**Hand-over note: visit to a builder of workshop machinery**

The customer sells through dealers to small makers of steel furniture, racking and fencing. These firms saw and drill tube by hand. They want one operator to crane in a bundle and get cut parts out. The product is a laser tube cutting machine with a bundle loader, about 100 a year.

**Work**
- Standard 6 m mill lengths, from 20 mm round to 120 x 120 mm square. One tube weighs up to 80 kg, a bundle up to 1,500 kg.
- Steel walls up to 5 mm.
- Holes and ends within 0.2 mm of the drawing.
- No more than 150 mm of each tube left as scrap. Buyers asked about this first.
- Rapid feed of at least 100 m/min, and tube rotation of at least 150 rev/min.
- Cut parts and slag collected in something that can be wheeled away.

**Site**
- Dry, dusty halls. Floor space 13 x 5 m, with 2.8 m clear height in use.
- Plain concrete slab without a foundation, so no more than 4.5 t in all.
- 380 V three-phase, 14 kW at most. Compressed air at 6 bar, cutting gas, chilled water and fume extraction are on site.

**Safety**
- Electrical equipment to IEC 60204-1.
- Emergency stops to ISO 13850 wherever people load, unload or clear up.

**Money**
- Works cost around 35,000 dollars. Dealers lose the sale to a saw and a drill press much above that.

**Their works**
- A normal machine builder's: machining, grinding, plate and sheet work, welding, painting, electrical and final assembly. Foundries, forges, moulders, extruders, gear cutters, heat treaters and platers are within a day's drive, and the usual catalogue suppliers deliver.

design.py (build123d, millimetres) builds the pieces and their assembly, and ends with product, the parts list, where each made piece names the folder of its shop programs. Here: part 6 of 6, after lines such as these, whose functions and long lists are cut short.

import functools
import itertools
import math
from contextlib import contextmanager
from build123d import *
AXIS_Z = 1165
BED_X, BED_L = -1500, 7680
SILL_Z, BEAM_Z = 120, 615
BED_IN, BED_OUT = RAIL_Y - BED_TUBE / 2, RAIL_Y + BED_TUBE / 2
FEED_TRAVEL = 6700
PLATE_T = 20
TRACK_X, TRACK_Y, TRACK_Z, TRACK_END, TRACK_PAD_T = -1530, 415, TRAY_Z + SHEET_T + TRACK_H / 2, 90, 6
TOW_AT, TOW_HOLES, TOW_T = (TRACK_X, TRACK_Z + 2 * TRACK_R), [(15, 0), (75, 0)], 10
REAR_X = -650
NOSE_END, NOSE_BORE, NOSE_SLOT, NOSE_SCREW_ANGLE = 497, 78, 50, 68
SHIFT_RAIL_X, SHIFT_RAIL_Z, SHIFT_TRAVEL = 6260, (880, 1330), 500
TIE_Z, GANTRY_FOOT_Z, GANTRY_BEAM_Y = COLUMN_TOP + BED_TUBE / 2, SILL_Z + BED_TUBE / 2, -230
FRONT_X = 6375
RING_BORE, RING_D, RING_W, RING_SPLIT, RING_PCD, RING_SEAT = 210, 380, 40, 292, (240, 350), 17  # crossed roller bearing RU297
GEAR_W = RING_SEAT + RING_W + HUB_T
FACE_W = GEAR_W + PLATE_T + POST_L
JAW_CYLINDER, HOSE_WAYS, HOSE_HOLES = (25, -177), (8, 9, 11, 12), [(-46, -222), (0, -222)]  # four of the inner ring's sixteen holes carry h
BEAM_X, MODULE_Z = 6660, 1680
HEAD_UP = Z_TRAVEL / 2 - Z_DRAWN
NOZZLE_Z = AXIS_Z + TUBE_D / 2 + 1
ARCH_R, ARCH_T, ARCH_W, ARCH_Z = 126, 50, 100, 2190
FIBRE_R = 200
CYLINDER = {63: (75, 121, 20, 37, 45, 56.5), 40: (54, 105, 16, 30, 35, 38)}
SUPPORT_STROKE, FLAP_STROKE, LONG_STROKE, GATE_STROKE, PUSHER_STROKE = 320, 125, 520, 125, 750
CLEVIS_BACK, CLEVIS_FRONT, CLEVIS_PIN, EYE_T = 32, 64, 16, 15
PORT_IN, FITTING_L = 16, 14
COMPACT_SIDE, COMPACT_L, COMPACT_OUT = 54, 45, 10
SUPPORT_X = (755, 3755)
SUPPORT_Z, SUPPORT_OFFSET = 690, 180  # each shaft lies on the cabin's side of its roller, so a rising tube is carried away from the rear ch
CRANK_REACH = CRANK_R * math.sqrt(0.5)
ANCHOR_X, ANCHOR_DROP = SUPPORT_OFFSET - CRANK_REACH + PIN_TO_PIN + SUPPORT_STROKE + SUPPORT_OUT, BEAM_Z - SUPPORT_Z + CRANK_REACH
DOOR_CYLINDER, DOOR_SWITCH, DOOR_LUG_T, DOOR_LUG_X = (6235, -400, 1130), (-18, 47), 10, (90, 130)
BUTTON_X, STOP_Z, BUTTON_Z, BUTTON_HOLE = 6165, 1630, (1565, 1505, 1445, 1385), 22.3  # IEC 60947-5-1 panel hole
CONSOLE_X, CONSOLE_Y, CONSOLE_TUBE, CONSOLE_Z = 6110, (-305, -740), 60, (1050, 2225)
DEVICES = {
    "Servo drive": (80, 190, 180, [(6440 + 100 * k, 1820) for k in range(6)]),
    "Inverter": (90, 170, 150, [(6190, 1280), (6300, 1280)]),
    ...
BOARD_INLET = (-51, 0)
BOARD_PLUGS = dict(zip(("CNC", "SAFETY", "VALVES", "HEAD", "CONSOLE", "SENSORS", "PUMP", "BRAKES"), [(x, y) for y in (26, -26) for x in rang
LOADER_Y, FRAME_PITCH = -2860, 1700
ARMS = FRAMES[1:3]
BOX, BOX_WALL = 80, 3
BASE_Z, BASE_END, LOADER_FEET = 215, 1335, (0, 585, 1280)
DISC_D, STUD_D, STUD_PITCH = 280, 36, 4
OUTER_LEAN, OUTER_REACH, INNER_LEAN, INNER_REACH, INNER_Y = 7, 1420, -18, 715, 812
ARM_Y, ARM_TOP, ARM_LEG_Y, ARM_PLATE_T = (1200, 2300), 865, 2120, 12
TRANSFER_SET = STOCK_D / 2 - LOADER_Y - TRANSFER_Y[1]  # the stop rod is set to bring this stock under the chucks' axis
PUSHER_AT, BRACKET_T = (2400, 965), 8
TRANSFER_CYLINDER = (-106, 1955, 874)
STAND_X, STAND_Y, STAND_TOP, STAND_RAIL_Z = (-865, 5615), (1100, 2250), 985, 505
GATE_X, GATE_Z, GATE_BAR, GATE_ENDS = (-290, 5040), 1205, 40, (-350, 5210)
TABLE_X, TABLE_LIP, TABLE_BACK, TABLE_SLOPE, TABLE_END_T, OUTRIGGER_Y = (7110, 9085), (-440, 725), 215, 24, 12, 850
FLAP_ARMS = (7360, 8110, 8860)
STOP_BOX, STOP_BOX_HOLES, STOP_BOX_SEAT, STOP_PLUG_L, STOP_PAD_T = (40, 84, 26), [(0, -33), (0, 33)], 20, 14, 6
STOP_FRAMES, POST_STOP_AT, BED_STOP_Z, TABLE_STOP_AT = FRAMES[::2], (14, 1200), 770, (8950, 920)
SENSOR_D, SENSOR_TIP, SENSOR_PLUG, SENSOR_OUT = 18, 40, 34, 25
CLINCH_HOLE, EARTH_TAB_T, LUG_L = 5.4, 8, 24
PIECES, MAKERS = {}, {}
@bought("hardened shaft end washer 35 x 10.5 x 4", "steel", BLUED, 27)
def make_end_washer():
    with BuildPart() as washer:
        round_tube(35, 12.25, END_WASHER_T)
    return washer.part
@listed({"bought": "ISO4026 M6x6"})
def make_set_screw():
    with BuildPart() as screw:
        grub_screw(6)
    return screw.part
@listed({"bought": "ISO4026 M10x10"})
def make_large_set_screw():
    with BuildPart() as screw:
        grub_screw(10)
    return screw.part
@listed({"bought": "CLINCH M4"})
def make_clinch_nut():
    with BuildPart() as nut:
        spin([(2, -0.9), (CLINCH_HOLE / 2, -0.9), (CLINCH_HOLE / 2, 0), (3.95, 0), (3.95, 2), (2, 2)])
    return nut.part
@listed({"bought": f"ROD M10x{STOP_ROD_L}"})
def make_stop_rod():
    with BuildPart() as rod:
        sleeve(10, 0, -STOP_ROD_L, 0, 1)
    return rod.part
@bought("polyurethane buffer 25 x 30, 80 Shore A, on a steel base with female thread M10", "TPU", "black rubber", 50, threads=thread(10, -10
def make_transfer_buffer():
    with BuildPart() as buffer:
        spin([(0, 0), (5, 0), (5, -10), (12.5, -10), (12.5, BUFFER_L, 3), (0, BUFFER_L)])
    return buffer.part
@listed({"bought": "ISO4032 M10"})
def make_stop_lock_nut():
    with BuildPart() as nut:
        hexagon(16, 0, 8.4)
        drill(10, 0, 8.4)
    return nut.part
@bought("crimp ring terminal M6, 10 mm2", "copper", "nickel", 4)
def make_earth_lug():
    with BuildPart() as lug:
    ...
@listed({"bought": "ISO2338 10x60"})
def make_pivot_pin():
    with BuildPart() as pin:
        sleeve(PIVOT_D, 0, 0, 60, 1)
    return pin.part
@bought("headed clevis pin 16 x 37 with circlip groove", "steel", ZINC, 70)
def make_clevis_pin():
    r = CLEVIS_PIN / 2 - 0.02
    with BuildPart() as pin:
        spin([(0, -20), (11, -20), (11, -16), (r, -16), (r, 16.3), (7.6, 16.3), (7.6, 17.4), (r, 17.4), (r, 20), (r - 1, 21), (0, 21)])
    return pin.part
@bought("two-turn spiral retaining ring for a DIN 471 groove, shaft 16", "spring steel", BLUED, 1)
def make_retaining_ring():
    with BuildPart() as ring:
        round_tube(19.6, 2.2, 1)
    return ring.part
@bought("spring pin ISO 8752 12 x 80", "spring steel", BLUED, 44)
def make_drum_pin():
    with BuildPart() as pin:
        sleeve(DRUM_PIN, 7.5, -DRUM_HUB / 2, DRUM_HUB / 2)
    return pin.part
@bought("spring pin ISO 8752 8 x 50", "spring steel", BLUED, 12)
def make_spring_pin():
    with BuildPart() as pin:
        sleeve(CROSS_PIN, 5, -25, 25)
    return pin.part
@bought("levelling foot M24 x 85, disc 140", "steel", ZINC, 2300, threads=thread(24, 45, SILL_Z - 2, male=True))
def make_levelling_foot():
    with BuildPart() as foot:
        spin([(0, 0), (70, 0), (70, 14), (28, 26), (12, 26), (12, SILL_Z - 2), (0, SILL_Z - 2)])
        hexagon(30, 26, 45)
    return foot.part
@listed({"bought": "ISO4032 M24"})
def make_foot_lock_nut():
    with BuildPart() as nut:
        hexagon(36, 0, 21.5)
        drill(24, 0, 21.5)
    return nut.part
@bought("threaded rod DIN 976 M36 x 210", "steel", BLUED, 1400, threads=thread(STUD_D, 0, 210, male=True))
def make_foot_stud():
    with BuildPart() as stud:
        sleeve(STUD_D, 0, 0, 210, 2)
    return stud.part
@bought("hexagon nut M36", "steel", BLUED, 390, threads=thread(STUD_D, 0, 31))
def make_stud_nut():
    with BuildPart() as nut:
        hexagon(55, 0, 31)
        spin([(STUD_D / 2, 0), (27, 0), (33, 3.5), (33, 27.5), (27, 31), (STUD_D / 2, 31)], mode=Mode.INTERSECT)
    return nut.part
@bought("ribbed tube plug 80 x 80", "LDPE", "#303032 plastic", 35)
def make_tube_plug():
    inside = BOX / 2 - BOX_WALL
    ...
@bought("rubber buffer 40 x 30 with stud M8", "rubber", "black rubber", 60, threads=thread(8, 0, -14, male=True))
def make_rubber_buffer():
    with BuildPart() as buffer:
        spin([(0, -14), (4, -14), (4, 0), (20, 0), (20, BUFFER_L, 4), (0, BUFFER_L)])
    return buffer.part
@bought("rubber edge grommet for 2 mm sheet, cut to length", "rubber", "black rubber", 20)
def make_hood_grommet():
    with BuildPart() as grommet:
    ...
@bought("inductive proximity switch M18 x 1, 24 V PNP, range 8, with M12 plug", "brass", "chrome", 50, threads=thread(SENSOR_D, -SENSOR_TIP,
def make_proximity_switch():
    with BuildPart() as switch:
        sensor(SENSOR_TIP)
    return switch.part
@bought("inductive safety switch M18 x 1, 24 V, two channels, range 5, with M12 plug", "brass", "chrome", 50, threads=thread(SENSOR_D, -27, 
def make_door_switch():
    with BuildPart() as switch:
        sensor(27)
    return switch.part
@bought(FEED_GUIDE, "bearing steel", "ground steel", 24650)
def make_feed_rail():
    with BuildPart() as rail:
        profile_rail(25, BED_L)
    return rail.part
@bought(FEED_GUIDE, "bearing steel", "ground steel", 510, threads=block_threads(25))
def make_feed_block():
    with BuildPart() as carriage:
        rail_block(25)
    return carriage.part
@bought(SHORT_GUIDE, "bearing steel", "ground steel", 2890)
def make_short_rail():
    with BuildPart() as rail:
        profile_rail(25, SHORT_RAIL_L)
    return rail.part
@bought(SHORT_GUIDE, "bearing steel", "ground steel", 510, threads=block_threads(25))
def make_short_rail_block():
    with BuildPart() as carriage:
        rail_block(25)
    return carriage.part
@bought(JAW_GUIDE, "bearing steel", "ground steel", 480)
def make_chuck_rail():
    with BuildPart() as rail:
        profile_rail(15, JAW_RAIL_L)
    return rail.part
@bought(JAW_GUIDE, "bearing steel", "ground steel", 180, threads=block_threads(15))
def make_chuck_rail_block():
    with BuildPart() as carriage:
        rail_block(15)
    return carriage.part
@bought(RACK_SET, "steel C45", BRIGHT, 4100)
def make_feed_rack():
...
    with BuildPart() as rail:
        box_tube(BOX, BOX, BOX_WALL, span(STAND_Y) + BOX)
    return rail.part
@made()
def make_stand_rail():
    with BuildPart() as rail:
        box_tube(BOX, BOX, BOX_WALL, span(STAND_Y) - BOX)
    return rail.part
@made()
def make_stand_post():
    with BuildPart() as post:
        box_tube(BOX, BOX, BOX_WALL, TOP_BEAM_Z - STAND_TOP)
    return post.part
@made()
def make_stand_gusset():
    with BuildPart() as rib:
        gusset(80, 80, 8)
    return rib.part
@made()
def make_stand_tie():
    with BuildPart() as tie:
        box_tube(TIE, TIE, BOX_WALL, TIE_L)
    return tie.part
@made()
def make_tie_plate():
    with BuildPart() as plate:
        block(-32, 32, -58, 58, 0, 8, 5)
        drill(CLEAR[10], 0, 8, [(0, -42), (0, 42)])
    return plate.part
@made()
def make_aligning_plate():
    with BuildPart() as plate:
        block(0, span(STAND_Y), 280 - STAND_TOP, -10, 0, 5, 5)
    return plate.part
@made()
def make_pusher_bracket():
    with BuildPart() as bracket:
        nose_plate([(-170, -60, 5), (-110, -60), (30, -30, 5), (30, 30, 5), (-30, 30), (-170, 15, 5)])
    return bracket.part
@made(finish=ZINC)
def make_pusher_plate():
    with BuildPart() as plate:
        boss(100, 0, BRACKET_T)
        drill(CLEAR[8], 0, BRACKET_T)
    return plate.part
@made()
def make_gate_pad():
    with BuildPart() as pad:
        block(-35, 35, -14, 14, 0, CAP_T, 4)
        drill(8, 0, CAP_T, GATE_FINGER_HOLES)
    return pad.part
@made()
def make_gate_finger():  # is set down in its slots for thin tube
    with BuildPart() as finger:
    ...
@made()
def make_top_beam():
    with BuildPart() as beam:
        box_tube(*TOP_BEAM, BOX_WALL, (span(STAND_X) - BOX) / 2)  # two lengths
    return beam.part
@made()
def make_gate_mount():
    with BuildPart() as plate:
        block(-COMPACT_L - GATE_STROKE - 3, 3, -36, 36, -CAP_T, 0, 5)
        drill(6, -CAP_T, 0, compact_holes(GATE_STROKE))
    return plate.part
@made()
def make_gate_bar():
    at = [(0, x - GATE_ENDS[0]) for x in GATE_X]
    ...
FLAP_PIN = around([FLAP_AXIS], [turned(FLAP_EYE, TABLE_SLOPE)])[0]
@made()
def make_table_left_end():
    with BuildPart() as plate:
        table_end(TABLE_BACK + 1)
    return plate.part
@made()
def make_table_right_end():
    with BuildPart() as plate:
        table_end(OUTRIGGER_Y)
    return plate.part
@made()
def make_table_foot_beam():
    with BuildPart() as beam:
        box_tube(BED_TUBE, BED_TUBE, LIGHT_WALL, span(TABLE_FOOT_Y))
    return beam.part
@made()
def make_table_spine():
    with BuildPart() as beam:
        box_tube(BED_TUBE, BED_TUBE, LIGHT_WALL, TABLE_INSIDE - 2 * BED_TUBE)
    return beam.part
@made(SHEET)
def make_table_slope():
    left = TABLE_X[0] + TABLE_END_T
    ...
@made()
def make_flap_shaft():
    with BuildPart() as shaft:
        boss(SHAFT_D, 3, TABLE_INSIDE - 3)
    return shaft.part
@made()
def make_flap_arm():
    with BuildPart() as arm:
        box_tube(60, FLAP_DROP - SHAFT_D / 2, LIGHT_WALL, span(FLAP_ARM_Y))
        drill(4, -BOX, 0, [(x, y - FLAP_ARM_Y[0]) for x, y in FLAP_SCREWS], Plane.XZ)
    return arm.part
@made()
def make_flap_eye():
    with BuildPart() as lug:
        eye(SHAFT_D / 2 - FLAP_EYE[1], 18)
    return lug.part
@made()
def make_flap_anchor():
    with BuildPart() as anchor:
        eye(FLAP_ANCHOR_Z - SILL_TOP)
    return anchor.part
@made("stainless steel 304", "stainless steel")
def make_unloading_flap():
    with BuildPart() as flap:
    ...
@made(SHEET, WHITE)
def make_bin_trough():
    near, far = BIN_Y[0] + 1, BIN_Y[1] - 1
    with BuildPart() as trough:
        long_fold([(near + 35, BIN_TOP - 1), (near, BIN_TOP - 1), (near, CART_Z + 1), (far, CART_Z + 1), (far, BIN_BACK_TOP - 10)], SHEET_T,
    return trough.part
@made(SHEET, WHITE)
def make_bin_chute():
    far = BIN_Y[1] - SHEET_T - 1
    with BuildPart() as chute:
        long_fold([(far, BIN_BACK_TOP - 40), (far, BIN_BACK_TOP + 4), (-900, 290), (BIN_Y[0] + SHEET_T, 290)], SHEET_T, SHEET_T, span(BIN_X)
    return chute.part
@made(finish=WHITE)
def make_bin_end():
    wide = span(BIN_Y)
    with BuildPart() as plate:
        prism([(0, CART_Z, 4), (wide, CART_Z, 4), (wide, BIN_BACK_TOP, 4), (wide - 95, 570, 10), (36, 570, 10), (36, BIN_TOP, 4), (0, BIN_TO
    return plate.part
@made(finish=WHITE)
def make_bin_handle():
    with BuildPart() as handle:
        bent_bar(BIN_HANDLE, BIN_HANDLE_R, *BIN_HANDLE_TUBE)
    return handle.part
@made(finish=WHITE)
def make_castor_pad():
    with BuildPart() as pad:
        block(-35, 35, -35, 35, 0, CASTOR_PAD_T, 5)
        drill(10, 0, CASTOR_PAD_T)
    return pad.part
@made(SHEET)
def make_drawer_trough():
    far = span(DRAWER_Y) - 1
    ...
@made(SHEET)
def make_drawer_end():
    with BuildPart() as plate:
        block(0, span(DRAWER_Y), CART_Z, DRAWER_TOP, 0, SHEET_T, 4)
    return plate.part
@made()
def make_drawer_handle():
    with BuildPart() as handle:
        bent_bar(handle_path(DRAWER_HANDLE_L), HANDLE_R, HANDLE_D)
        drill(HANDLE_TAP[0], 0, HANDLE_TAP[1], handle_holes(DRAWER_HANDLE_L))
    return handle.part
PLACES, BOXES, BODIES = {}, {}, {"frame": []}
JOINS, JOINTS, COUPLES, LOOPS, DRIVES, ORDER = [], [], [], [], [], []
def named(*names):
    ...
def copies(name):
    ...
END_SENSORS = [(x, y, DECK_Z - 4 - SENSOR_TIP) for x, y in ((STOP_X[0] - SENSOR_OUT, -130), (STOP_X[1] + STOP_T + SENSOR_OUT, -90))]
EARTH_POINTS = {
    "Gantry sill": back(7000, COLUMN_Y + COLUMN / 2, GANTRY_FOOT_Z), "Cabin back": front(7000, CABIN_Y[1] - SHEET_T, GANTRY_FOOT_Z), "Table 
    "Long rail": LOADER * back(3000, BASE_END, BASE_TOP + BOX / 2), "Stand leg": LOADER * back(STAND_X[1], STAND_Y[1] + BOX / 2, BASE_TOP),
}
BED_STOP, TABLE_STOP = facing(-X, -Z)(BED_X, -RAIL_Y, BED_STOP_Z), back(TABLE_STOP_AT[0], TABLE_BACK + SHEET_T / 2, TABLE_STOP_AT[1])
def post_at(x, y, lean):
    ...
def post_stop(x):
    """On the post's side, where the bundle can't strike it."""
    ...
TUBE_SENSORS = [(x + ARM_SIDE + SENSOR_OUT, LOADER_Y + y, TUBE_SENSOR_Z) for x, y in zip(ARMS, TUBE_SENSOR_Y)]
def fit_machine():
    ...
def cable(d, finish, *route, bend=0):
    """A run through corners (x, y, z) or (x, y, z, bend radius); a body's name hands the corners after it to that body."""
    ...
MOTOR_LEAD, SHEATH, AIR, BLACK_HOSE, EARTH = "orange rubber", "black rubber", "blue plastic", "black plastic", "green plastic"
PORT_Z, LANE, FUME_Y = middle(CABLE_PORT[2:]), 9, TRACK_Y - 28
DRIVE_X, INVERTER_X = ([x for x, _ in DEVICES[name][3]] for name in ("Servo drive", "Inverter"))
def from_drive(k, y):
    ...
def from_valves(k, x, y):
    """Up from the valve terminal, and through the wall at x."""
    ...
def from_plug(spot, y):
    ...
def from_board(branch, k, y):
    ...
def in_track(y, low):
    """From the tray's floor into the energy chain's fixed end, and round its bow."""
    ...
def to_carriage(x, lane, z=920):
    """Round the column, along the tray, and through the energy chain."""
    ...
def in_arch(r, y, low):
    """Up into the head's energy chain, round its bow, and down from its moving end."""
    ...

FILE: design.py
def over_arch(x, lane):
    """Over the tie, through a hanging loop, and along the outside of the chain's bow."""
    r, y = ARCH_R + 0.75 * ARCH_T, 14 * lane
    return (x, 650, 2050), (ARCH_X - r + y, 650 - y, 2050), (ARCH_X - r + y, 330, 2050), (ARCH_X - r + y, 330, 1830), *in_arch(r, y, 1830)


def fibre_way(x):
    """In wide bends through the wall, tied along the tie's face, and in a hanging loop to the middle of the chain."""
    face = COLUMN_FRONT - 6
    return (x, 905, 900), (x, 905, 1000), (x, 1010, 1220), (x, 1010, 1530), (x, face, 1530), (x, face, TIE_Z), (6490, face, TIE_Z), *in_arch(ARCH_R + ARCH_T / 2, 0, 1730)


def along_floor(lane, x):
    """Down through the cabinet's floor, round the gantry's foot, and under the bed to x."""
    down, off = 6600 - 12 * lane, LANE * lane
    return (down, 930, 240), (down, 930, 8), (down, 590 + off, 8), (5940 - off, 590 + off, 8), (5940 - off, off, 8), (x, off, 8)


def to_right(lane, x, y):
    return (6600 - 14 * lane, 900, 240), (6600 - 14 * lane, 900, 20), (6600 - 14 * lane, y, 20), (x, y, 20)


def from_shop(x):
    return (x, 1400, 12), (x, 975, 12), (x, 975, 260)


def air_to_floor(k):
    return (6160 + 14 * k, 830, 800), (6160 + 14 * k, 830, 700)


def signal_to_floor(k):
    return (7118 + 7 * k, 847, 1280), (7118 + 7 * k, 980, 1280), (7118 + 7 * k, 980, 900)


def earth_to_floor(k):
    return (6245 + 14 * k, 800, 412), (6245 + 14 * k, 800, 340)


def up_leg(lane, x, y, z):
    """From under the bed, over a foot's disc, and up a leg of the loader."""
    return *along_floor(lane, x), (x, y + 150, 8), (x, y, 200), (x, y, z)


def from_terminals(u, v, y):
    _, _, deep, [(x, z)] = DEVICES["Safety terminals"]
    return [(x + u, depth, z + v) for depth in (PANEL_Y + deep, y)]


def stop_to_floor(k, down, x):
    """From the safety terminals through the cabinet's floor, and out between its feet to x."""
    ahead, y = 1010 + 12 * k, 915 + 14 * k
    lead = from_terminals(10 * k - 15, -20, ahead)
    return *lead, (*lead[1][:2], 900), (down, ahead, 380 - 12 * k), (down, y, 300 - 12 * k), (down, y, 8), (x, y, 8)


def stop_under_bed(k, x):
    """Along the last lanes under the bed to x, where it rises to cross the others."""
    off = LANE * (20 + k)
    return *stop_to_floor(k, 6338, 5940 - off), (5940 - off, off, 8), (x + 100, off, 8), (x, off, 20)


def into_station(place):
    return [tuple((place * Pos(0, -STOP_BOX[1] / 2 - STOP_PLUG_L - lead, STOP_PAD_T + STOP_BOX[2] / 2)).position) for lead in (50, 0)]


def up_outer_post(k, x):
    """Over the inner foot's disc, under the pedestal, and tied along the frame's base and post."""
    side, low = x - BOX / 2 - 4, BASE_Z - 4
    beside_post = [tuple((post_at(side, 0, OUTER_LEAN) * Pos(0, POST_STOP_AT[0], s)).position) for s in (0, POST_STOP_AT[1] - 180)]
    along_base = [(side, LOADER_Y + y, z) for y, z in ((LOADER_FEET[2] + DISC_D / 2, 20), (BASE_END, low), (POST_STOP_AT[0], low))]
    return *stop_under_bed(k, x + 170), (x + 170, -1000, 20), *along_base, *beside_post, *into_station(post_stop(x))


def ports(nose, bore, stroke):
    return nose - PORT_IN, nose + PORT_IN - CYLINDER[bore][1] - stroke


def in_chuck(way, *route):
    """From the air ring's rotor through a hole of bearing, hub and gear; corners are across, up and along the axis."""
    hole = RING_INNER_HOLES[way]
    return "front spindle", *((FRONT_X + w, u, AXIS_Z + v) for u, v, w in ((*hole, RING_SEAT), (*hole, HOSE_W), *route))


HOSE_W, HOSE_TOP = GEAR_W + PLATE_T + 10, FACE_W + PLATE_T + COMPACT_SIDE / 2
SUPPORT_PORT_Z = SUPPORT_Z - CRANK_REACH - CYLINDER[63][0] / 2 - FITTING_L
CLAMP_IN, CLAMP_OUT = JAW_CYLINDER[1] + COMPACT_SIDE / 2, JAW_CYLINDER[1] - COMPACT_SIDE / 2
LUGS = {frame: tuple((place * Pos(0, -LUG_L, EARTH_TAB_T + 3.5)).position) for frame, place in EARTH_POINTS.items()}

# Supply rails
#   380 V, 3 phases and earth, 40 A: mains cable -> main breaker -> contactor -> branch breakers -> six servo drives (25 A), laser source (16 A), two inverters (10 A);
#     the breakers of the power supply (4 A) and the cooler (4 A) hang before the contactor.
#   Earth: mains cable -> earth bar on the cabinet -> gantry and bed, cabin, table, magazine, stands; each motor by a core of its cable.
#   24 V, 10 A: power supply -> distribution board, one fuse a branch -> motion controller, safety relay, valve terminal, input block, head, console, oil pump, lift brake.
#   Air, 6 bar, from the shop: valve terminal -> two hoses to each cylinder, and a four-core hose to each chuck's union; cutting gas by its proportional valve.
#     The door's 3/2 valve only lifts it: the rod side's hose goes to the exhaust, and the door sinks by its weight against the throttle.
#   Water from the shop's chiller: laser source -> head and back. Fumes go to the shop's extractor by the gantry's duct and the spindle's hose.
# Servo drives 1 to 6: feed, rear chuck, front chuck, head cross, head lift (with its brake output), chuck shift. Each has one hybrid cable
#   (4 x 2.5 mm2, brake pair, encoder pair); the first two pass the carriage's junction box.
# Inverters 1 and 2: strap winder (with its brake output) and chain conveyor, each with a hybrid cable that carries the encoder too.
# Motion controller, by its bus: drives, inverters, valves, laser source, and the input block with four proximity switches and the push buttons.
# Five emergency stops (cabin, two on the loader, bed's rear end, table) each have a cable of 4 x 0.34 mm2 to the safety terminals, which put their NC contacts in series, one tier a channel.
# This chain and the door switch go, two channels each, to the safety relay. At once it opens the laser's interlock and gives the drives their quick stop;
#   its delayed contacts then open their safe torque off, and drop the contactor of drives, inverters and laser (stop category 1 of IEC 60204-1). Without power the drives short their motors.
CABLES = [
    # Mains and earth
    cable(22, SHEATH, *from_shop(6360), (6480, 830, 750), (6480, 830, 1215)),
    cable(6, EARTH, (6455, 800, 1215), (6455, 800, 420), (6310, 800, 420)),
    *(cable(6, EARTH, *earth_to_floor(k), *to_right(k, *LUGS[frame][:2]), LUGS[frame]) for k, frame in enumerate(("Cabin back", "Gantry sill"))),
    cable(6, EARTH, *earth_to_floor(2), *to_right(2, LUGS["Table spine"][0], 660), (*LUGS["Table spine"][:2], 20), LUGS["Table spine"]),
    cable(6, EARTH, *earth_to_floor(3), *along_floor(18, LUGS["Long rail"][0]), (*LUGS["Long rail"][:2], 8), LUGS["Long rail"]),
    cable(6, EARTH, *earth_to_floor(4), *up_leg(19, *LUGS["Stand leg"])),
    cable(10, SHEATH, (6517.5, 830, 1280), (6592.5, 830, 1280)),
    cable(10, SHEATH, (6626, 830, 1235), (6626, 830, 1102.5)),
    cable(6, SHEATH, (6505, 850, 1215), (6505, 850, 1160), (6761, 850, 1160), (6761, 850, 1102.5)),
    *(cable(8, SHEATH, (6578 - 12 * k, 845, 1017.5), (6578 - 12 * k, 845, 950 + 12 * k), (x, 890, 950 + 12 * k), (x, 890, 1195)) for k, x in enumerate(INVERTER_X)),
    cable(10, SHEATH, (6620, 845, 1017.5), (6620, 845, 960), (6620, 945, 960), (6620, 945, 1725)),
    *(cable(d, SHEATH, (x + 40, y, 1820), (x + 60, y, 1820)) for x in DRIVE_X[:-1] for d, y in ((10, 945), (6, 820))),  # mains and bus from drive to drive
    cable(10, SHEATH, (6690, 830, 1017.5), (6690, 830, 900)),
    cable(6, SHEATH, (6734, 845, 1017.5), (6734, 845, 970), (6900, 845, 970), (6900, 845, 1217.5)),
    cable(6, SHEATH, (6788, 815, 1017.5), (6788, 815, 950), (7200, 815, 950), (7270, 970, 1200), (7335, 970, 1200)),
    # 24 V, bus and safety circuit
    cable(6, SHEATH, *from_plug(BOARD_INLET, 845), (7020, 845, 1080), (7020, 845, 1280), (6932.5, 845, 1280)),
    cable(6, SHEATH, *from_plug(BOARD_PLUGS["CNC"], 835), (7210, 835, 1106), (7210, 835, 1755)),
    cable(6, SHEATH, *from_plug(BOARD_PLUGS["SENSORS"], 860), (7131, 860, 1180), (7131, 830, 1220), (7131, 830, 1255)),
    cable(6, SHEATH, *from_plug(BOARD_PLUGS["SAFETY"], 850), (7131, 850, 1170), (6770, 875, 1170), (6770, 875, 1230)),
    cable(6, SHEATH, *from_plug(BOARD_PLUGS["VALVES"], 835), (7109, 835, 1152), (6990, 835, 1152), (6990, 835, 930), (6560, 808, 930), (6560, 808, 850), (6410, 808, 850)),
    cable(6, SHEATH, *from_plug(BOARD_PLUGS["BRAKES"], 945), (7087, 945, 1660), (6860, 945, 1660), (6860, 945, 1725)),
    cable(6, SHEATH, (7170, 830, 1305), (7170, 830, 1755)),
    cable(6, SHEATH, (7050, 820, 1820), (6980, 820, 1820)),
    cable(6, SHEATH, (6400, 820, 1820), (6300, 820, 1820), (6300, 820, 1365)),
    cable(6, SHEATH, (6255, 820, 1280), (6235, 820, 1280)),
    cable(6, SHEATH, (6165, 820, 1195), (6165, 820, 900)),
    cable(6, SHEATH, (7230, 820, 1820), (7280, 820, 1820), (7280, 820, 700), (7141, 820, 700)),
    cable(5, SHEATH, (6737.5, 830, 1280), (6647.5, 830, 1280)),
    cable(5, SHEATH, (6772, 890, 1330), (6772, 890, 1725)),
    cable(5, SHEATH, (6748, 880, 1230), (6748, 880, 900)),  # safety relay to the laser's interlock
    cable(5, SHEATH, (6782.5, 815, 1280), (6797.5, 815, 1280)),  # safety relay to safety terminals
    cable(6, SHEATH, *from_terminals(0, 20, 875), (6765, 875, 1400), (6765, 875, 1600), (6765, 730, 1600), (6060, 730, 1600), (6060, -300, STOP_Z), (BUTTON_X, -300, STOP_Z), (BUTTON_X, -415, STOP_Z)),
    *(cable(5, SHEATH, *up_outer_post(k, x)) for k, x in enumerate(STOP_FRAMES[::-1])),  # the loader's emergency stops
    cable(5, SHEATH, *stop_under_bed(2, BED_X - 4), *((BED_X - 4, -BED_IN, z) for z in (20, BEAM_Z)), *into_station(BED_STOP)),  # the bed's
    cable(5, SHEATH, *stop_to_floor(3, 6614, 7400), *((x, into_station(TABLE_STOP)[0][1], 8) for x in (7400, TABLE_STOP_AT[0])), *into_station(TABLE_STOP)),  # the table's
    cable(5, SHEATH, (6750, 860, 1330), (6750, 860, 1600), (6750, 720, 1600), (6070, 720, 1600), (6070, -360, 1600), (6070, -360, 1000), (6282, -360, 1000), (6282, -382, 1060), (6282, -382, DOOR_CYLINDER[2] - SENSOR_PLUG)),
    *(cable(4, SHEATH, (7110 - 10 * k, 825, 1305), (7110 - 10 * k, 825, 1590 - 10 * k), (6805, 825, 1590 - 10 * k), (6805, 740, 1590 - 10 * k), (6045, 740, 1590 - 10 * k),
            (6045, -350, z), (BUTTON_X, -350, z), (BUTTON_X, -415, z)) for k, z in enumerate(BUTTON_Z)),
    cable(8, SHEATH, *from_board("CONSOLE", 2, 720), (6860, 720, 2080), (CONSOLE_X, 720, 2080), (CONSOLE_X, CONSOLE_Y[0], 2080), *((CONSOLE_X, y, CONSOLE_Z[1]) for y in CONSOLE_Y),
          (CONSOLE_X, CONSOLE_Y[1], 900), (CONSOLE_X, -838, 900), (CONSOLE_X, -838, 984)),
    *(cable(5, SHEATH, *signal_to_floor(k), *along_floor(14 + k, x + off), (x + off, y, 100), (x + off, y, 750), (x, y, 750), (x, y, z - SENSOR_PLUG)) for k, ((x, y, z), off) in enumerate(zip(END_SENSORS, (-50, 50)))),
    *(cable(5, SHEATH, *signal_to_floor(2 + k), *up_leg(16 + k, x, LOADER_Y + ARM_LEG_Y, 780), (x, y, 780), (x, y, z - SENSOR_PLUG)) for k, (x, y, z) in enumerate(TUBE_SENSORS)),
    # Carriage
    cable(12, MOTOR_LEAD, *from_drive(0, 520), *to_carriage(DRIVE_X[0], 0)),
    cable(12, MOTOR_LEAD, *from_drive(1, 520), *to_carriage(DRIVE_X[1], 2)),
    cable(6, SHEATH, *from_board("PUMP", 0, 520), *to_carriage(6900, 3)),
    cable(12, AIR, *from_valves(0, 6495, 520), *to_carriage(6495, 1, 1040)[:-1], (-1160, TRACK_Y + 14, 1040), (-1160, 150, 1040), (-1160, 150, AXIS_Z), (-1030, 150, AXIS_Z), (-1030, 60, AXIS_Z)),
    cable(40, BLACK_HOSE, (5995, 1400, 36), (5995, FUME_Y, 36), (5995, FUME_Y, 724), *in_track(FUME_Y, 724), (-1335, FUME_Y, TOW_AT[1]), (-1335, 0, AXIS_Z), (-1085, 0, AXIS_Z), bend=120),  # fumes
    cable(12, MOTOR_LEAD, "carriage", (-1140, 400, 965), (-1140, 400, 1020), (-1140, 270, 1020), (-950, 330, 1150), (-790, 330, 1150), (-790, 284, 1150)),
    cable(12, MOTOR_LEAD, "carriage", (-1120, 420, 965), (-1120, 420, 1058), (-1120, -290, 1058), (-870, -290, AXIS_Z), (-870, -243, AXIS_Z)),
    cable(5, SHEATH, "carriage", (-1172, 385, 965), (-1172, 385, 1000), (-1172, -190, 1000), (-1135, -190, 1000)),
    *(cable(4, BLACK_HOSE, "carriage", (-1045, y, 910), (down, y, 910), (down, y, 866), (x, y, 866), (x, -256.5, 866)) for down, y, x in ((-840, -225, -1045), (-740, -215, -635))),  # oil to the blocks
    *(cable(4, BLACK_HOSE, "carriage", (down, -145, 910), (down, y, 910), (down, y, 866), (x, y, 866), (x, 256.5, 866)) for down, y, x in ((-1100, 232, -1045), (-1085, 222, -635))),
    # Front chuck
    cable(12, MOTOR_LEAD, *from_drive(2, 400), "chuck slide", (6300, 280, 1420), (6135, -240, 1420), (6135, -240, 1248)),
    cable(10, SHEATH, *from_drive(5, 400), (7250, 400, PORT_Z), (7250, 400, 1130), (7455, 390, 1130), (7455, 390, 1088)),
    cable(12, AIR, *from_valves(1, 6680, 400), "chuck slide", (6340, 260, 1400), (6360, 0, 1400), (6360, 0, 1332)),
    cable(4, AIR, *in_chuck(HOSE_WAYS[0], (CLAMP_IN, 0, HOSE_W))),
    cable(4, AIR, *in_chuck(HOSE_WAYS[1], (-130, -90, HOSE_W), (CLAMP_IN, -90, HOSE_W))),
    cable(4, AIR, *in_chuck(HOSE_WAYS[2], (*HOSE_HOLES[0], HOSE_W), (*HOSE_HOLES[0], HOSE_TOP), (-90, HOSE_HOLES[0][1], HOSE_TOP), (-90, CLAMP_OUT, HOSE_TOP))),
    cable(4, AIR, *in_chuck(HOSE_WAYS[3], (*HOSE_HOLES[1], HOSE_W), (*HOSE_HOLES[1], HOSE_TOP), (0, CLAMP_OUT, HOSE_TOP))),
    # Head
    cable(10, MOTOR_LEAD, *from_drive(3, 350), (DRIVE_X[3], 350, MODULE_Z), (6445, 350, MODULE_Z)),
    cable(10, MOTOR_LEAD, *from_drive(4, 380), (DRIVE_X[4], 380, 2040), (6600, 380, 2040), (6600, 250, 1850), "saddle", (6600, 0, 2040), (6520, 0, 2040)),
    cable(8, "yellow plastic", *fibre_way(6985), (BEAM_X, 0, 1720), (BEAM_X, 0, NOZZLE_Z + 364), bend=FIBRE_R),  # beam fibre
    *(cable(6, AIR, (x, 890, 900), (x, 890, 1520), (x, 650, 1520), *over_arch(x, lane), (6709, y, 1640), (6709, y, NOZZLE_Z + 284)) for x, lane, y in ((6950, -1, -8), (6965, 1, 12))),  # cooling water
    cable(8, AIR, *from_valves(2, 6780, 650), *over_arch(6780, 2), (6780, 28, 1720), (6780, 28, 1400), (6709, 10, 1400), (6709, 10, NOZZLE_Z + 96)),  # cutting gas
    cable(8, SHEATH, *from_board("HEAD", 1, 650), *over_arch(6880, -2), (6750, -28, 1680), (6750, 55, 1680), (6690, 55, 1680), (6690, 55, NOZZLE_Z + 322)),
    # Air, gas and water from the shop
    *(cable(d, AIR, *from_shop(x + 30), (x, 830, 700), (x, 830, 800)) for d, x in ((12, 6370), (10, 6395))),
    *(cable(16, AIR, *from_shop(x), (x, 890, z), (6659, 890, z)) for x, z in ((6560, 480), (6590, 440))),
    # Door, supports and flap
    *(cable(6, AIR, *from_valves(3 + k, 6575 + 15 * k, 640 - 10 * k), (6090 - 10 * k, 640 - 10 * k, 1525), (6090 - 10 * k, -400, 1700), (6090 - 10 * k, -400, z), (6194, -400, z))
      for k, z in enumerate(ports(DOOR_CYLINDER[2], 40, LONG_STROKE))),
    *(cable(8, AIR, *air_to_floor(k), *along_floor(2 + k, x - 100), (x - 100, 0, 280), (x, 0, 320), (x, 0, SUPPORT_PORT_Z))
      for k, x in enumerate(x + ANCHOR_X - port for x in SUPPORT_X for port in ports(CLEVIS_BACK + CYLINDER[63][1] + SUPPORT_STROKE, 63, SUPPORT_STROKE))),
    *(cable(8, AIR, *air_to_floor(12 + k), *to_right(3 + k, 8100 + 10 * k, 670 + 10 * k), (8100 + 10 * k, -300, 20), (FLAP_ARMS[1], -300 + 20 * k, z), (FLAP_ARMS[1], FLAP_PIN[0] - 51.5, z))
      for k, z in enumerate(ports(FLAP_PIN[1] - CLEVIS_FRONT - CYLINDER[63][3], 63, FLAP_STROKE))),
    # Loader
    cable(12, SHEATH, (6170, 920, 1195), (6170, 920, 600), *along_floor(0, 2860), (2860, -1885, 8), (2860, -1885, 790), (2860, -1815, 790)),
    cable(10, SHEATH, (6320, 920, 1195), (6320, 920, 600), *along_floor(1, 3100), (3100, -700, 8), (3100, -700, 675), (3100, -642, 675)),
    *(cable(8, BLACK_HOSE, *air_to_floor(4 + k), *up_leg(6 + k, x - 62 - 10 * (k % 2), LOADER_Y + ARM_LEG_Y, 700), (x + TRANSFER_CYLINDER[0], y, 770), (x + TRANSFER_CYLINDER[0], y, 833))
      for k, (x, y) in enumerate(itertools.product(ARMS, ports(LOADER_Y + TRANSFER_CYLINDER[1], 40, LONG_STROKE)))),
    *(cable(8, BLACK_HOSE, *air_to_floor(8 + k), *up_leg(10 + k, 5565 - 10 * k, -560, 945), (5565 - 10 * k, -1480, 945), (5565 - 10 * k, -1480, 1250 - 10 * k), (x, -1480, 1250 - 10 * k), (x, -1480, 1355),
            *((x, -1587, z) for z in drops), (GATE_X[1] + COMPACT_SIDE / 2, -1587, drops[-1])) for k, (x, drops) in enumerate(((5125, (1355, 1225)), (5110, (1355,))))),
    cable(8, BLACK_HOSE, (5013, -1570, 1225), (-263, -1570, 1225)),  # on to the gate's second cylinder
    cable(8, BLACK_HOSE, (5013, -1570, 1355), (4980, -1570, 1355), (4980, -1570, 1270), (-230, -1570, 1270), (-230, -1570, 1355), (-263, -1570, 1355)),
    *(cable(8, BLACK_HOSE, *air_to_floor(10 + k), *up_leg(12 + k, -915 - 10 * k, -560, 880), (x, LOADER_Y + PUSHER_AT[0], 880), (x, LOADER_Y + PUSHER_AT[0], 924))
      for k, x in enumerate(ports(STAND_X[0] + BOX / 2, 40, PUSHER_STROKE))),
]

SHOW = [
    {"move": {"chain conveyor": 360, "layer gate": 100, "feed": 420, "unloading flap": TABLE_SLOPE}, "seconds": 1},
    {"move": {"rear chuck": 360, "front chuck": 360, "focus": -6, "support 1": 90, "layer gate": 0}, "seconds": 1.2},
    {"move": {"head lift": 60, "feed": 2400, "aligning pusher": PUSHER_STROKE}, "seconds": 1.2},
    {"move": {"head lift": 0, "head cross": 45}, "seconds": 0.5},
    {"move": {"head cross": -45}, "seconds": 0.5},
    {"move": {"head cross": 0, "rear chuck": 720, "front chuck": 720, "aligning pusher": 0}, "seconds": 1},
    {"move": {"head lift": HEAD_UP, "unloading flap": 0, "support 2": 90}, "seconds": 0.6},
    {"move": {"chuck shift": SHIFT_TRAVEL, "feed": 4200}, "seconds": 1},
]

if __name__ == "__main__":
    fit_machine()
    assembly = Compound(children=[
        *copies("Bed sill"),  # Bed sill
        *copies("Cross member"),  # Cross member
        *copies("Bed post"),  # Bed post
        *copies("Bed beam"),  # Bed beam
        *copies("Skirt batten"),  # Skirt batten
        *copies("Feed rail seat"),  # Feed rail seat
        *copies("Rack seat"),  # Rack seat
        *copies("End stop"),  # End stop
        *copies("Cable tray"),  # Cable tray
        *copies("Tray end"),  # Tray end
        *copies("Tray pad"),  # Tray pad
        *copies("Bed foot pad"),  # Bed foot pad
        *copies("Levelling foot"),  # Levelling foot
        *copies("Foot lock nut"),  # Foot lock nut
        *copies("Feed rail"),  # Feed rail
        *copies("Cap screw M6x25"),  # Cap screw M6x25
        *copies("Feed rack"),  # Feed rack
        *copies("Rubber buffer"),  # Rubber buffer
        *copies("Sensor bracket"),  # Sensor bracket
        *copies("Proximity switch"),  # Proximity switch
        *copies("Station pad"),  # Station pad
        *copies("Emergency stop station body"),  # Emergency stop station body
        *copies("Emergency stop station head"),  # Emergency stop station head
        *copies("Bearing hanger"),  # Bearing hanger
        *copies("Cylinder anchor"),  # Cylinder anchor
        *copies("Support shaft"),  # Support shaft
        *copies("Support crank"),  # Support crank
        *copies("Support cheek"),  # Support cheek
        *copies("Support web"),  # Support web
        *copies("Support axle"),  # Support axle
        *copies("Support roller"),  # Support roller
        *copies("Cap screw M10x25"),  # Cap screw M10x25
        *copies("Index plunger"),  # Index plunger
        *copies("Flange bearing housing"),  # Flange bearing housing
        *copies("Flange bearing inner ring"),  # Flange bearing inner ring
        *copies("Set screw"),  # Set screw
        *copies("Washer M12"),  # Washer M12
        *copies("Cap screw M12x35"),  # Cap screw M12x35
        *copies("Support cylinder barrel"),  # Support cylinder barrel
        *copies("Support cylinder rod"),  # Support cylinder rod
        *copies("Clevis pin"),  # Clevis pin
        *copies("Retaining ring"),  # Retaining ring
        *copies("Gantry foot"),  # Gantry foot
        *copies("Gantry sill"),  # Gantry sill
        *copies("Gantry column"),  # Gantry column
        *copies("Gantry tie"),  # Gantry tie
        *copies("Gantry beam"),  # Gantry beam
        *copies("Gantry cap"),  # Gantry cap
        *copies("Module pad"),  # Module pad
        *copies("Bed end plate"),  # Bed end plate
        *copies("Gantry wall"),  # Gantry wall
        *copies("Shift rail seat"),  # Shift rail seat
        *copies("Shift stop"),  # Shift stop
        *copies("Duct stub"),  # Duct stub
        *copies("Duct run"),  # Duct run
        *copies("Splash plate"),  # Splash plate
        *copies("Earth tab"),  # Earth tab
        *copies("Earth lug"),  # Earth lug
        *copies("Button screw M6x8"),  # Button screw M6x8
        *copies("Feed block"),  # Feed block
        *copies("Carriage deck"),  # Carriage deck
        *copies("Spindle upright"),  # Spindle upright
        *copies("Upright gusset"),  # Upright gusset
        *copies("Stop lug"),  # Stop lug
        *copies("Union stay"),  # Union stay
        *copies("Junction arm"),  # Junction arm
        *copies("Tow arm"),  # Tow arm
        *copies("Feed reducer case"),  # Feed reducer case
        *copies("Feed reducer carrier"),  # Feed reducer carrier
        *copies("Feed reducer sun"),  # Feed reducer sun
        *copies("Cap screw M10x35"),  # Cap screw M10x35
        *copies("Feed pinion"),  # Feed pinion
        *copies("End washer"),  # End washer
        *copies("Cap screw M10x25 with thread lock"),  # Cap screw M10x25 with thread lock
        *copies("Feed servo stator"),  # Feed servo stator
        *copies("Feed servo rotor"),  # Feed servo rotor
        *copies("Cap screw M6x20"),  # Cap screw M6x20
        *copies("Spindle housing"),  # Spindle housing
        *copies("Spindle bearing inner ring"),  # Spindle bearing inner ring
        *copies("Spindle bearing outer ring"),  # Spindle bearing outer ring
        *copies("Outer spacer"),  # Outer spacer
        *copies("Inner spacer"),  # Inner spacer
        *copies("Cap screw M8x30"),  # Cap screw M8x30
        *copies("Chuck reducer case"),  # Chuck reducer case
        *copies("Chuck reducer carrier"),  # Chuck reducer carrier
        *copies("Chuck reducer sun"),  # Chuck reducer sun
        *copies("Rear pinion"),  # Rear pinion
        *copies("Rear servo stator"),  # Rear servo stator
        *copies("Rear servo rotor"),  # Rear servo rotor
        *copies("Cap screw M8x25"),  # Cap screw M8x25
        *copies("Chuck spindle"),  # Chuck spindle
        *copies("Spindle gear"),  # Spindle gear
        *copies("Chuck barrel"),  # Chuck barrel
        *copies("Cap screw M8x55 with thread lock"),  # Cap screw M8x55 with thread lock
        *copies("Spindle lock nut"),  # Spindle lock nut
        *copies("Rotary cylinder body"),  # Rotary cylinder body
        *copies("Outer piston"),  # Outer piston
        *copies("Inner piston"),  # Inner piston
        *copies("Rotary union"),  # Rotary union
        *copies("Cap screw M8x20"),  # Cap screw M8x20
        *copies("Outer draw tube"),  # Outer draw tube
        *copies("Outer spool"),  # Outer spool
        *copies("Inner draw tube"),  # Inner draw tube
        *copies("Inner spool"),  # Inner spool
        *copies("Chuck nose"),  # Chuck nose
        *copies("Cap screw M8x80 with thread lock"),  # Cap screw M8x80 with thread lock
        *copies("Rear jaw outer"),  # Rear jaw outer
        *copies("Pivot pin"),  # Pivot pin
        *copies("Rear jaw inner"),  # Rear jaw inner
        *copies("Oil pump"),  # Oil pump
        *copies("Cap screw M5x10 with thread lock"),  # Cap screw M5x10 with thread lock
        *copies("Junction box"),  # Junction box
        *copies("Feed energy chain run"),  # Feed energy chain run
        *copies("Feed energy chain bow"),  # Feed energy chain bow
        *copies("Carriage hood"),  # Carriage hood
        *copies("Hood back"),  # Hood back
        *copies("Hood tab"),  # Hood tab
        *copies("Hood grommet"),  # Hood grommet
        *copies("Hood front"),  # Hood front
        *copies("Hood collar"),  # Hood collar
        *copies("Button screw M6x12"),  # Button screw M6x12
        *copies("Short rail"),  # Short rail
        *copies("Shift spindle"),  # Shift spindle
        *copies("Shift ball nut"),  # Shift ball nut
        *copies("Shift fixed bearing"),  # Shift fixed bearing
        *copies("Shift floating bearing"),  # Shift floating bearing
        *copies("Slide servo stator"),  # Slide servo stator
        *copies("Slide servo rotor"),  # Slide servo rotor
        *copies("Cap screw M6x16"),  # Cap screw M6x16
        *copies("Short rail block"),  # Short rail block
        *copies("Shift slide"),  # Shift slide
        *copies("Chuck plate"),  # Chuck plate
        *copies("Chuck foot"),  # Chuck foot
        *copies("Chuck gusset"),  # Chuck gusset
        *copies("Chuck guard"),  # Chuck guard
        *copies("Chuck bearing outer ring"),  # Chuck bearing outer ring
        *copies("Chuck bearing inner ring"),  # Chuck bearing inner ring
        *copies("Cap screw M12x40"),  # Cap screw M12x40
        *copies("Air ring stator"),  # Air ring stator
        *copies("Air ring rotor"),  # Air ring rotor
        *copies("Cap screw M6x40"),  # Cap screw M6x40
        *copies("Front pinion"),  # Front pinion
        *copies("Cap screw M10x50 with thread lock"),  # Cap screw M10x50 with thread lock
        *copies("Front servo stator"),  # Front servo stator
        *copies("Front servo rotor"),  # Front servo rotor
        *copies("Cap screw M12x60"),  # Cap screw M12x60
        *copies("Gear hub"),  # Gear hub
        *copies("Ring gear"),  # Ring gear
        *copies("Cap screw M12x45 with thread lock"),  # Cap screw M12x45 with thread lock
        *copies("Chuck post"),  # Chuck post
        *copies("Face plate"),  # Face plate
        *copies("Chuck rail"),  # Chuck rail
        *copies("Cap screw M4x20"),  # Cap screw M4x20
        *copies("Centring pinion"),  # Centring pinion
        *copies("Shoulder screw"),  # Shoulder screw
        *copies("Clamp cylinder barrel"),  # Clamp cylinder barrel
        *copies("Clamp cylinder rod"),  # Clamp cylinder rod
        *copies("Cap screw M6x55 with thread lock"),  # Cap screw M6x55 with thread lock
        *copies("Chuck rail block"),  # Chuck rail block
        *copies("Driven jaw"),  # Driven jaw
        *copies("Rod tab"),  # Rod tab
        *copies("Jaw roller"),  # Jaw roller
        *copies("Needle bearing"),  # Needle bearing
        *copies("Roller axle"),  # Roller axle
        *copies("Roller lug"),  # Roller lug
        *copies("Cap screw M5x20 with thread lock"),  # Cap screw M5x20 with thread lock
        *copies("Rack shim"),  # Rack shim
        *copies("Centring rack"),  # Centring rack
        *copies("Cap screw M5x25 with thread lock"),  # Cap screw M5x25 with thread lock
        *copies("Cap screw M4x16 with thread lock"),  # Cap screw M4x16 with thread lock
        *copies("Cap screw M8x25 with thread lock"),  # Cap screw M8x25 with thread lock
        *copies("Following jaw"),  # Following jaw
        *copies("Cap screw M10x80 with thread lock"),  # Cap screw M10x80 with thread lock
        *copies("Cross module body"),  # Cross module body
        *copies("Cross module slider"),  # Cross module slider
        *copies("Cross module spindle"),  # Cross module spindle
        *copies("Head saddle"),  # Head saddle
        *copies("Chain mast"),  # Chain mast
        *copies("Lift module body"),  # Lift module body
        *copies("Lift module slider"),  # Lift module slider
        *copies("Lift module spindle"),  # Lift module spindle
        *copies("Lift servo stator"),  # Lift servo stator
        *copies("Lift servo rotor"),  # Lift servo rotor

        *copies("Cap screw M5x16"),  # Cap screw M5x16
        *copies("Head energy chain"),  # Head energy chain
        *copies("Head energy chain end"),  # Head energy chain end
        *copies("Button screw M6x10"),  # Button screw M6x10
        *copies("Head slide"),  # Head slide
        *copies("Cap screw M6x30"),  # Cap screw M6x30
        *copies("Head plate"),  # Head plate
        *copies("Cutting head body"),  # Cutting head body
        *copies("Focus lens"),  # Focus lens
        *copies("Ceramic ring"),  # Ceramic ring
        *copies("Nozzle"),  # Nozzle
        *copies("Bed skirt"),  # Bed skirt
        *copies("Button screw M4x6"),  # Button screw M4x6
        *copies("Cabin front"),  # Cabin front
        *copies("Cabin left wall"),  # Cabin left wall
        *copies("Cabin back"),  # Cabin back
        *copies("Pillar side"),  # Pillar side
        *copies("Door jamb"),  # Door jamb
        *copies("Door head"),  # Door head
        *copies("Door guide"),  # Door guide
        *copies("Cylinder bracket"),  # Cylinder bracket
        *copies("Cabin roof"),  # Cabin roof
        *copies("Roof rail"),  # Roof rail
        *copies("Roof pad"),  # Roof pad
        *copies("Long cylinder barrel"),  # Long cylinder barrel
        *copies("Long cylinder rod"),  # Long cylinder rod
        *copies("Door switch"),  # Door switch
        *copies("Cabin door"),  # Cabin door
        *copies("Door lug"),  # Door lug
        *copies("Button screw M5x10 with thread lock"),  # Button screw M5x10 with thread lock
        *copies("Cap screw M8x20 with thread lock"),  # Cap screw M8x20 with thread lock
        *copies("Laser window"),  # Laser window
        *copies("Window frame"),  # Window frame
        *copies("Button screw M3x10"),  # Button screw M3x10
        *copies("Door handle"),  # Door handle
        *copies("Button screw M8x16"),  # Button screw M8x16
        *copies("Emergency stop body"),  # Emergency stop body
        *copies("Emergency stop head"),  # Emergency stop head
        *copies("Push button"),  # Push button
        *copies("Button nut"),  # Button nut
        *copies("Clinch nut"),  # Clinch nut
        *copies("Service door"),  # Service door
        *copies("Cabinet lock"),  # Cabinet lock
        *copies("Exit curtain"),  # Exit curtain
        *copies("Curtain bar"),  # Curtain bar
        *copies("Button screw M4x10"),  # Button screw M4x10
        *copies("Button screw M8x12"),  # Button screw M8x12
        *copies("Console base"),  # Console base
        *copies("Console post"),  # Console post
        *copies("Console arm"),  # Console arm
        *copies("Console drop"),  # Console drop
        *copies("Keyboard tray"),  # Keyboard tray
        *copies("Monitor case"),  # Monitor case
        *copies("Monitor screen"),  # Monitor screen
        *copies("Button screw M4x12"),  # Button screw M4x12
        *copies("Keyboard"),  # Keyboard
        *copies("Mouse"),  # Mouse
        *copies("Cabinet floor"),  # Cabinet floor
        *copies("Cabinet shell"),  # Cabinet shell
        *copies("Panel rail"),  # Panel rail
        *copies("Mounting panel"),  # Mounting panel
        *copies("Cabinet top"),  # Cabinet top
        *copies("Servo drive"),  # Servo drive
        *copies("Cap screw M5x10"),  # Cap screw M5x10
        *copies("Inverter"),  # Inverter
        *copies("Motion controller"),  # Motion controller
        *copies("Power supply"),  # Power supply
        *copies("Safety relay"),  # Safety relay
        *copies("Safety terminals"),  # Safety terminals
        *copies("Contactor"),  # Contactor
        *copies("Main breaker"),  # Main breaker
        *copies("Branch breakers"),  # Branch breakers
        *copies("Earth bar"),  # Earth bar
        *copies("Input block"),  # Input block
        *copies("Valve terminal"),  # Valve terminal
        *copies("Laser source"),  # Laser source
        *copies("Standoff"),  # Standoff
        *copies("Distribution board"),  # Distribution board
        *copies("Cap screw M3x6"),  # Cap screw M3x6
        *copies("Cabinet cooler"),  # Cabinet cooler
        *copies("Wall entry frame"),  # Wall entry frame
        *copies("Floor entry frame"),  # Floor entry frame
        *copies("Cabinet mullion"),  # Cabinet mullion
        *copies("Mullion end"),  # Mullion end
        *copies("Switch cover"),  # Switch cover
        *copies("Cabinet cover"),  # Cabinet cover
        *copies("Table spine"),  # Table spine
        *copies("Table foot beam"),  # Table foot beam
        *copies("Table left end"),  # Table left end
        *copies("Table right end"),  # Table right end
        *copies("Flap anchor"),  # Flap anchor
        *copies("Table slope"),  # Table slope
        *copies("Flap shaft"),  # Flap shaft
        *copies("Flap arm"),  # Flap arm
        *copies("Flap eye"),  # Flap eye
        *copies("Cap screw M12x30"),  # Cap screw M12x30
        *copies("Flap cylinder barrel"),  # Flap cylinder barrel
        *copies("Flap cylinder rod"),  # Flap cylinder rod
        *copies("Unloading flap"),  # Unloading flap
        *copies("Flush screw M4x8"),  # Flush screw M4x8
        *copies("Bin trough"),  # Bin trough
        *copies("Bin end"),  # Bin end
        *copies("Castor pad"),  # Castor pad
        *copies("Castor fork"),  # Castor fork
        *copies("Castor wheel"),  # Castor wheel
        *copies("Bin chute"),  # Bin chute
        *copies("Bin handle"),  # Bin handle
        *copies("Drawer trough"),  # Drawer trough
        *copies("Drawer end"),  # Drawer end
        *copies("Drawer handle"),  # Drawer handle
        *copies("Frame base"),  # Frame base
        *copies("Long rail"),  # Long rail
        *copies("Rail stub"),  # Rail stub
        *copies("Loader foot pad"),  # Loader foot pad
        *copies("Foot stud"),  # Foot stud
        *copies("Stud nut"),  # Stud nut
        *copies("Foot disc"),  # Foot disc
        *copies("Outer post"),  # Outer post
        *copies("Inner post"),  # Inner post
        *copies("Post brace"),  # Post brace
        *copies("Strap anchor"),  # Strap anchor
        *copies("Anchor rib"),  # Anchor rib
        *copies("Bearing pedestal"),  # Bearing pedestal
        *copies("Pedestal plate"),  # Pedestal plate
        *copies("Gearmotor shelf"),  # Gearmotor shelf
        *copies("Arm seat"),  # Arm seat
        *copies("Tube plug"),  # Tube plug

        *copies("Pulley cheek"),  # Pulley cheek
        *copies("Pulley axle"),  # Pulley axle
        *copies("Strap pulley"),  # Strap pulley
        *copies("Button screw M10x20"),  # Button screw M10x20
        *copies("Line shaft"),  # Line shaft
        *copies("Strap gearmotor case"),  # Strap gearmotor case
        *copies("Strap gearmotor output"),  # Strap gearmotor output
        *copies("Pillow block housing"),  # Pillow block housing
        *copies("Pillow block inner ring"),  # Pillow block inner ring
        *copies("Large set screw"),  # Large set screw
        *copies("Strap drum"),  # Strap drum
        *copies("Drum pin"),  # Drum pin
        *copies("Washer M16"),  # Washer M16
        *copies("Cap screw M16x40"),  # Cap screw M16x40
        *copies("Arm foot"),  # Arm foot
        *copies("Arm front leg"),  # Arm front leg
        *copies("Arm beam"),  # Arm beam
        *copies("Arm rear leg"),  # Arm rear leg
        *copies("Arm side plate"),  # Arm side plate
        *copies("Idler stub"),  # Idler stub
        *copies("Entry ramp"),  # Entry ramp
        *copies("Transfer bracket"),  # Transfer bracket
        *copies("Guide post"),  # Guide post
        *copies("Chain guide"),  # Chain guide
        *copies("Washer M10"),  # Washer M10
        *copies("Torque pin"),  # Torque pin
        *copies("Chain shaft"),  # Chain shaft
        *copies("Chain gearmotor case"),  # Chain gearmotor case
        *copies("Chain gearmotor output"),  # Chain gearmotor output
        *copies("Drive sprocket"),  # Drive sprocket
        *copies("Spring pin"),  # Spring pin
        *copies("Idler sprocket"),  # Idler sprocket
        *copies("Button screw M10x20 with thread lock"),  # Button screw M10x20 with thread lock
        *copies("Roller chain"),  # Roller chain
        *copies("Transfer slide"),  # Transfer slide
        *copies("Transfer stop"),  # Transfer stop
        *copies("Transfer dog"),  # Transfer dog
        *copies("Transfer wedge"),  # Transfer wedge
        *copies("Transfer lug"),  # Transfer lug
        *copies("Transfer striker"),  # Transfer striker
        *copies("Stop rod"),  # Stop rod
        *copies("Transfer buffer"),  # Transfer buffer
        *copies("Stop lock nut"),  # Stop lock nut
        *copies("Stand top"),  # Stand top
        *copies("Stand leg"),  # Stand leg
        *copies("Stand rail"),  # Stand rail
        *copies("Stand post"),  # Stand post
        *copies("Stand gusset"),  # Stand gusset
        *copies("Aligning plate"),  # Aligning plate
        *copies("Stand tie"),  # Stand tie
        *copies("Tie plate"),  # Tie plate
        *copies("Top beam"),  # Top beam
        *copies("Gate mount"),  # Gate mount
        *copies("Gate cylinder barrel"),  # Gate cylinder barrel
        *copies("Gate cylinder rod"),  # Gate cylinder rod
        *copies("Cap screw M6x50"),  # Cap screw M6x50
        *copies("Gate bar"),  # Gate bar
        *copies("Gate pad"),  # Gate pad
        *copies("Gate finger"),  # Gate finger
        *copies("Washer M8"),  # Washer M8
        *copies("Button screw M8x16 with thread lock"),  # Button screw M8x16 with thread lock
        *copies("Pusher bracket"),  # Pusher bracket
        *copies("Pusher cylinder barrel"),  # Pusher cylinder barrel
        *copies("Pusher cylinder rod"),  # Pusher cylinder rod
        *copies("Pusher plate"),  # Pusher plate
        *copies("Strap"),  # Strap
        *copies("Strap clamp"),  # Strap clamp
        *copies("Stock tube"),  # Stock tube
        *copies("Work tube"),  # Work tube
    ])
    product = {
        "name": "Laser tube cutting machine with bundle loader",
        "yearly": 100,
        "pieces": PIECES,
        "bodies": BODIES,
        "joins": JOINS,
        "joints": JOINTS,
        "couples": COUPLES,
        "loops": LOOPS,
        "drives": DRIVES,
        "stops": [{"joint": "feed", "at": at, "between": ["Stop lug-1", buffer]} for at, buffer in zip((0, FEED_TRAVEL), named("Rubber buffer"))]
        + [{"joint": "chuck shift", "at": at, "between": ["Shift slide-1", buffer]} for at, buffer in zip((0, SHIFT_TRAVEL), named("Rubber buffer")[2:])]
        + [{"joint": f"transfer {k}", "at": TRANSFER_SET, "between": [f"Transfer buffer-{k}", f"Transfer bracket-{k}"]} for k in (1, 2)],
        "slings": [[strap, "frame", "line shaft"] for strap in named("Strap")],
        "bends": [["Exit curtain-1", "Work tube-1"]],
        "cables": CABLES,
        "tools": [{"on": "Nozzle-1", "at": [BEAM_X, 0, NOZZLE_Z], "payload_kg": 0}, {"on": "Chuck nose-1", "at": [REAR_X + NOSE_END, 0, AXIS_Z], "payload_kg": 80}],  # the nozzle carries nothing
        "order": ORDER,
        "show": SHOW,
        "stands": False,
        "mounted": named("Levelling foot", "Foot disc"),
        "spec": {"grams": 3800000, "volts": 380, "watts": 14000},
    }
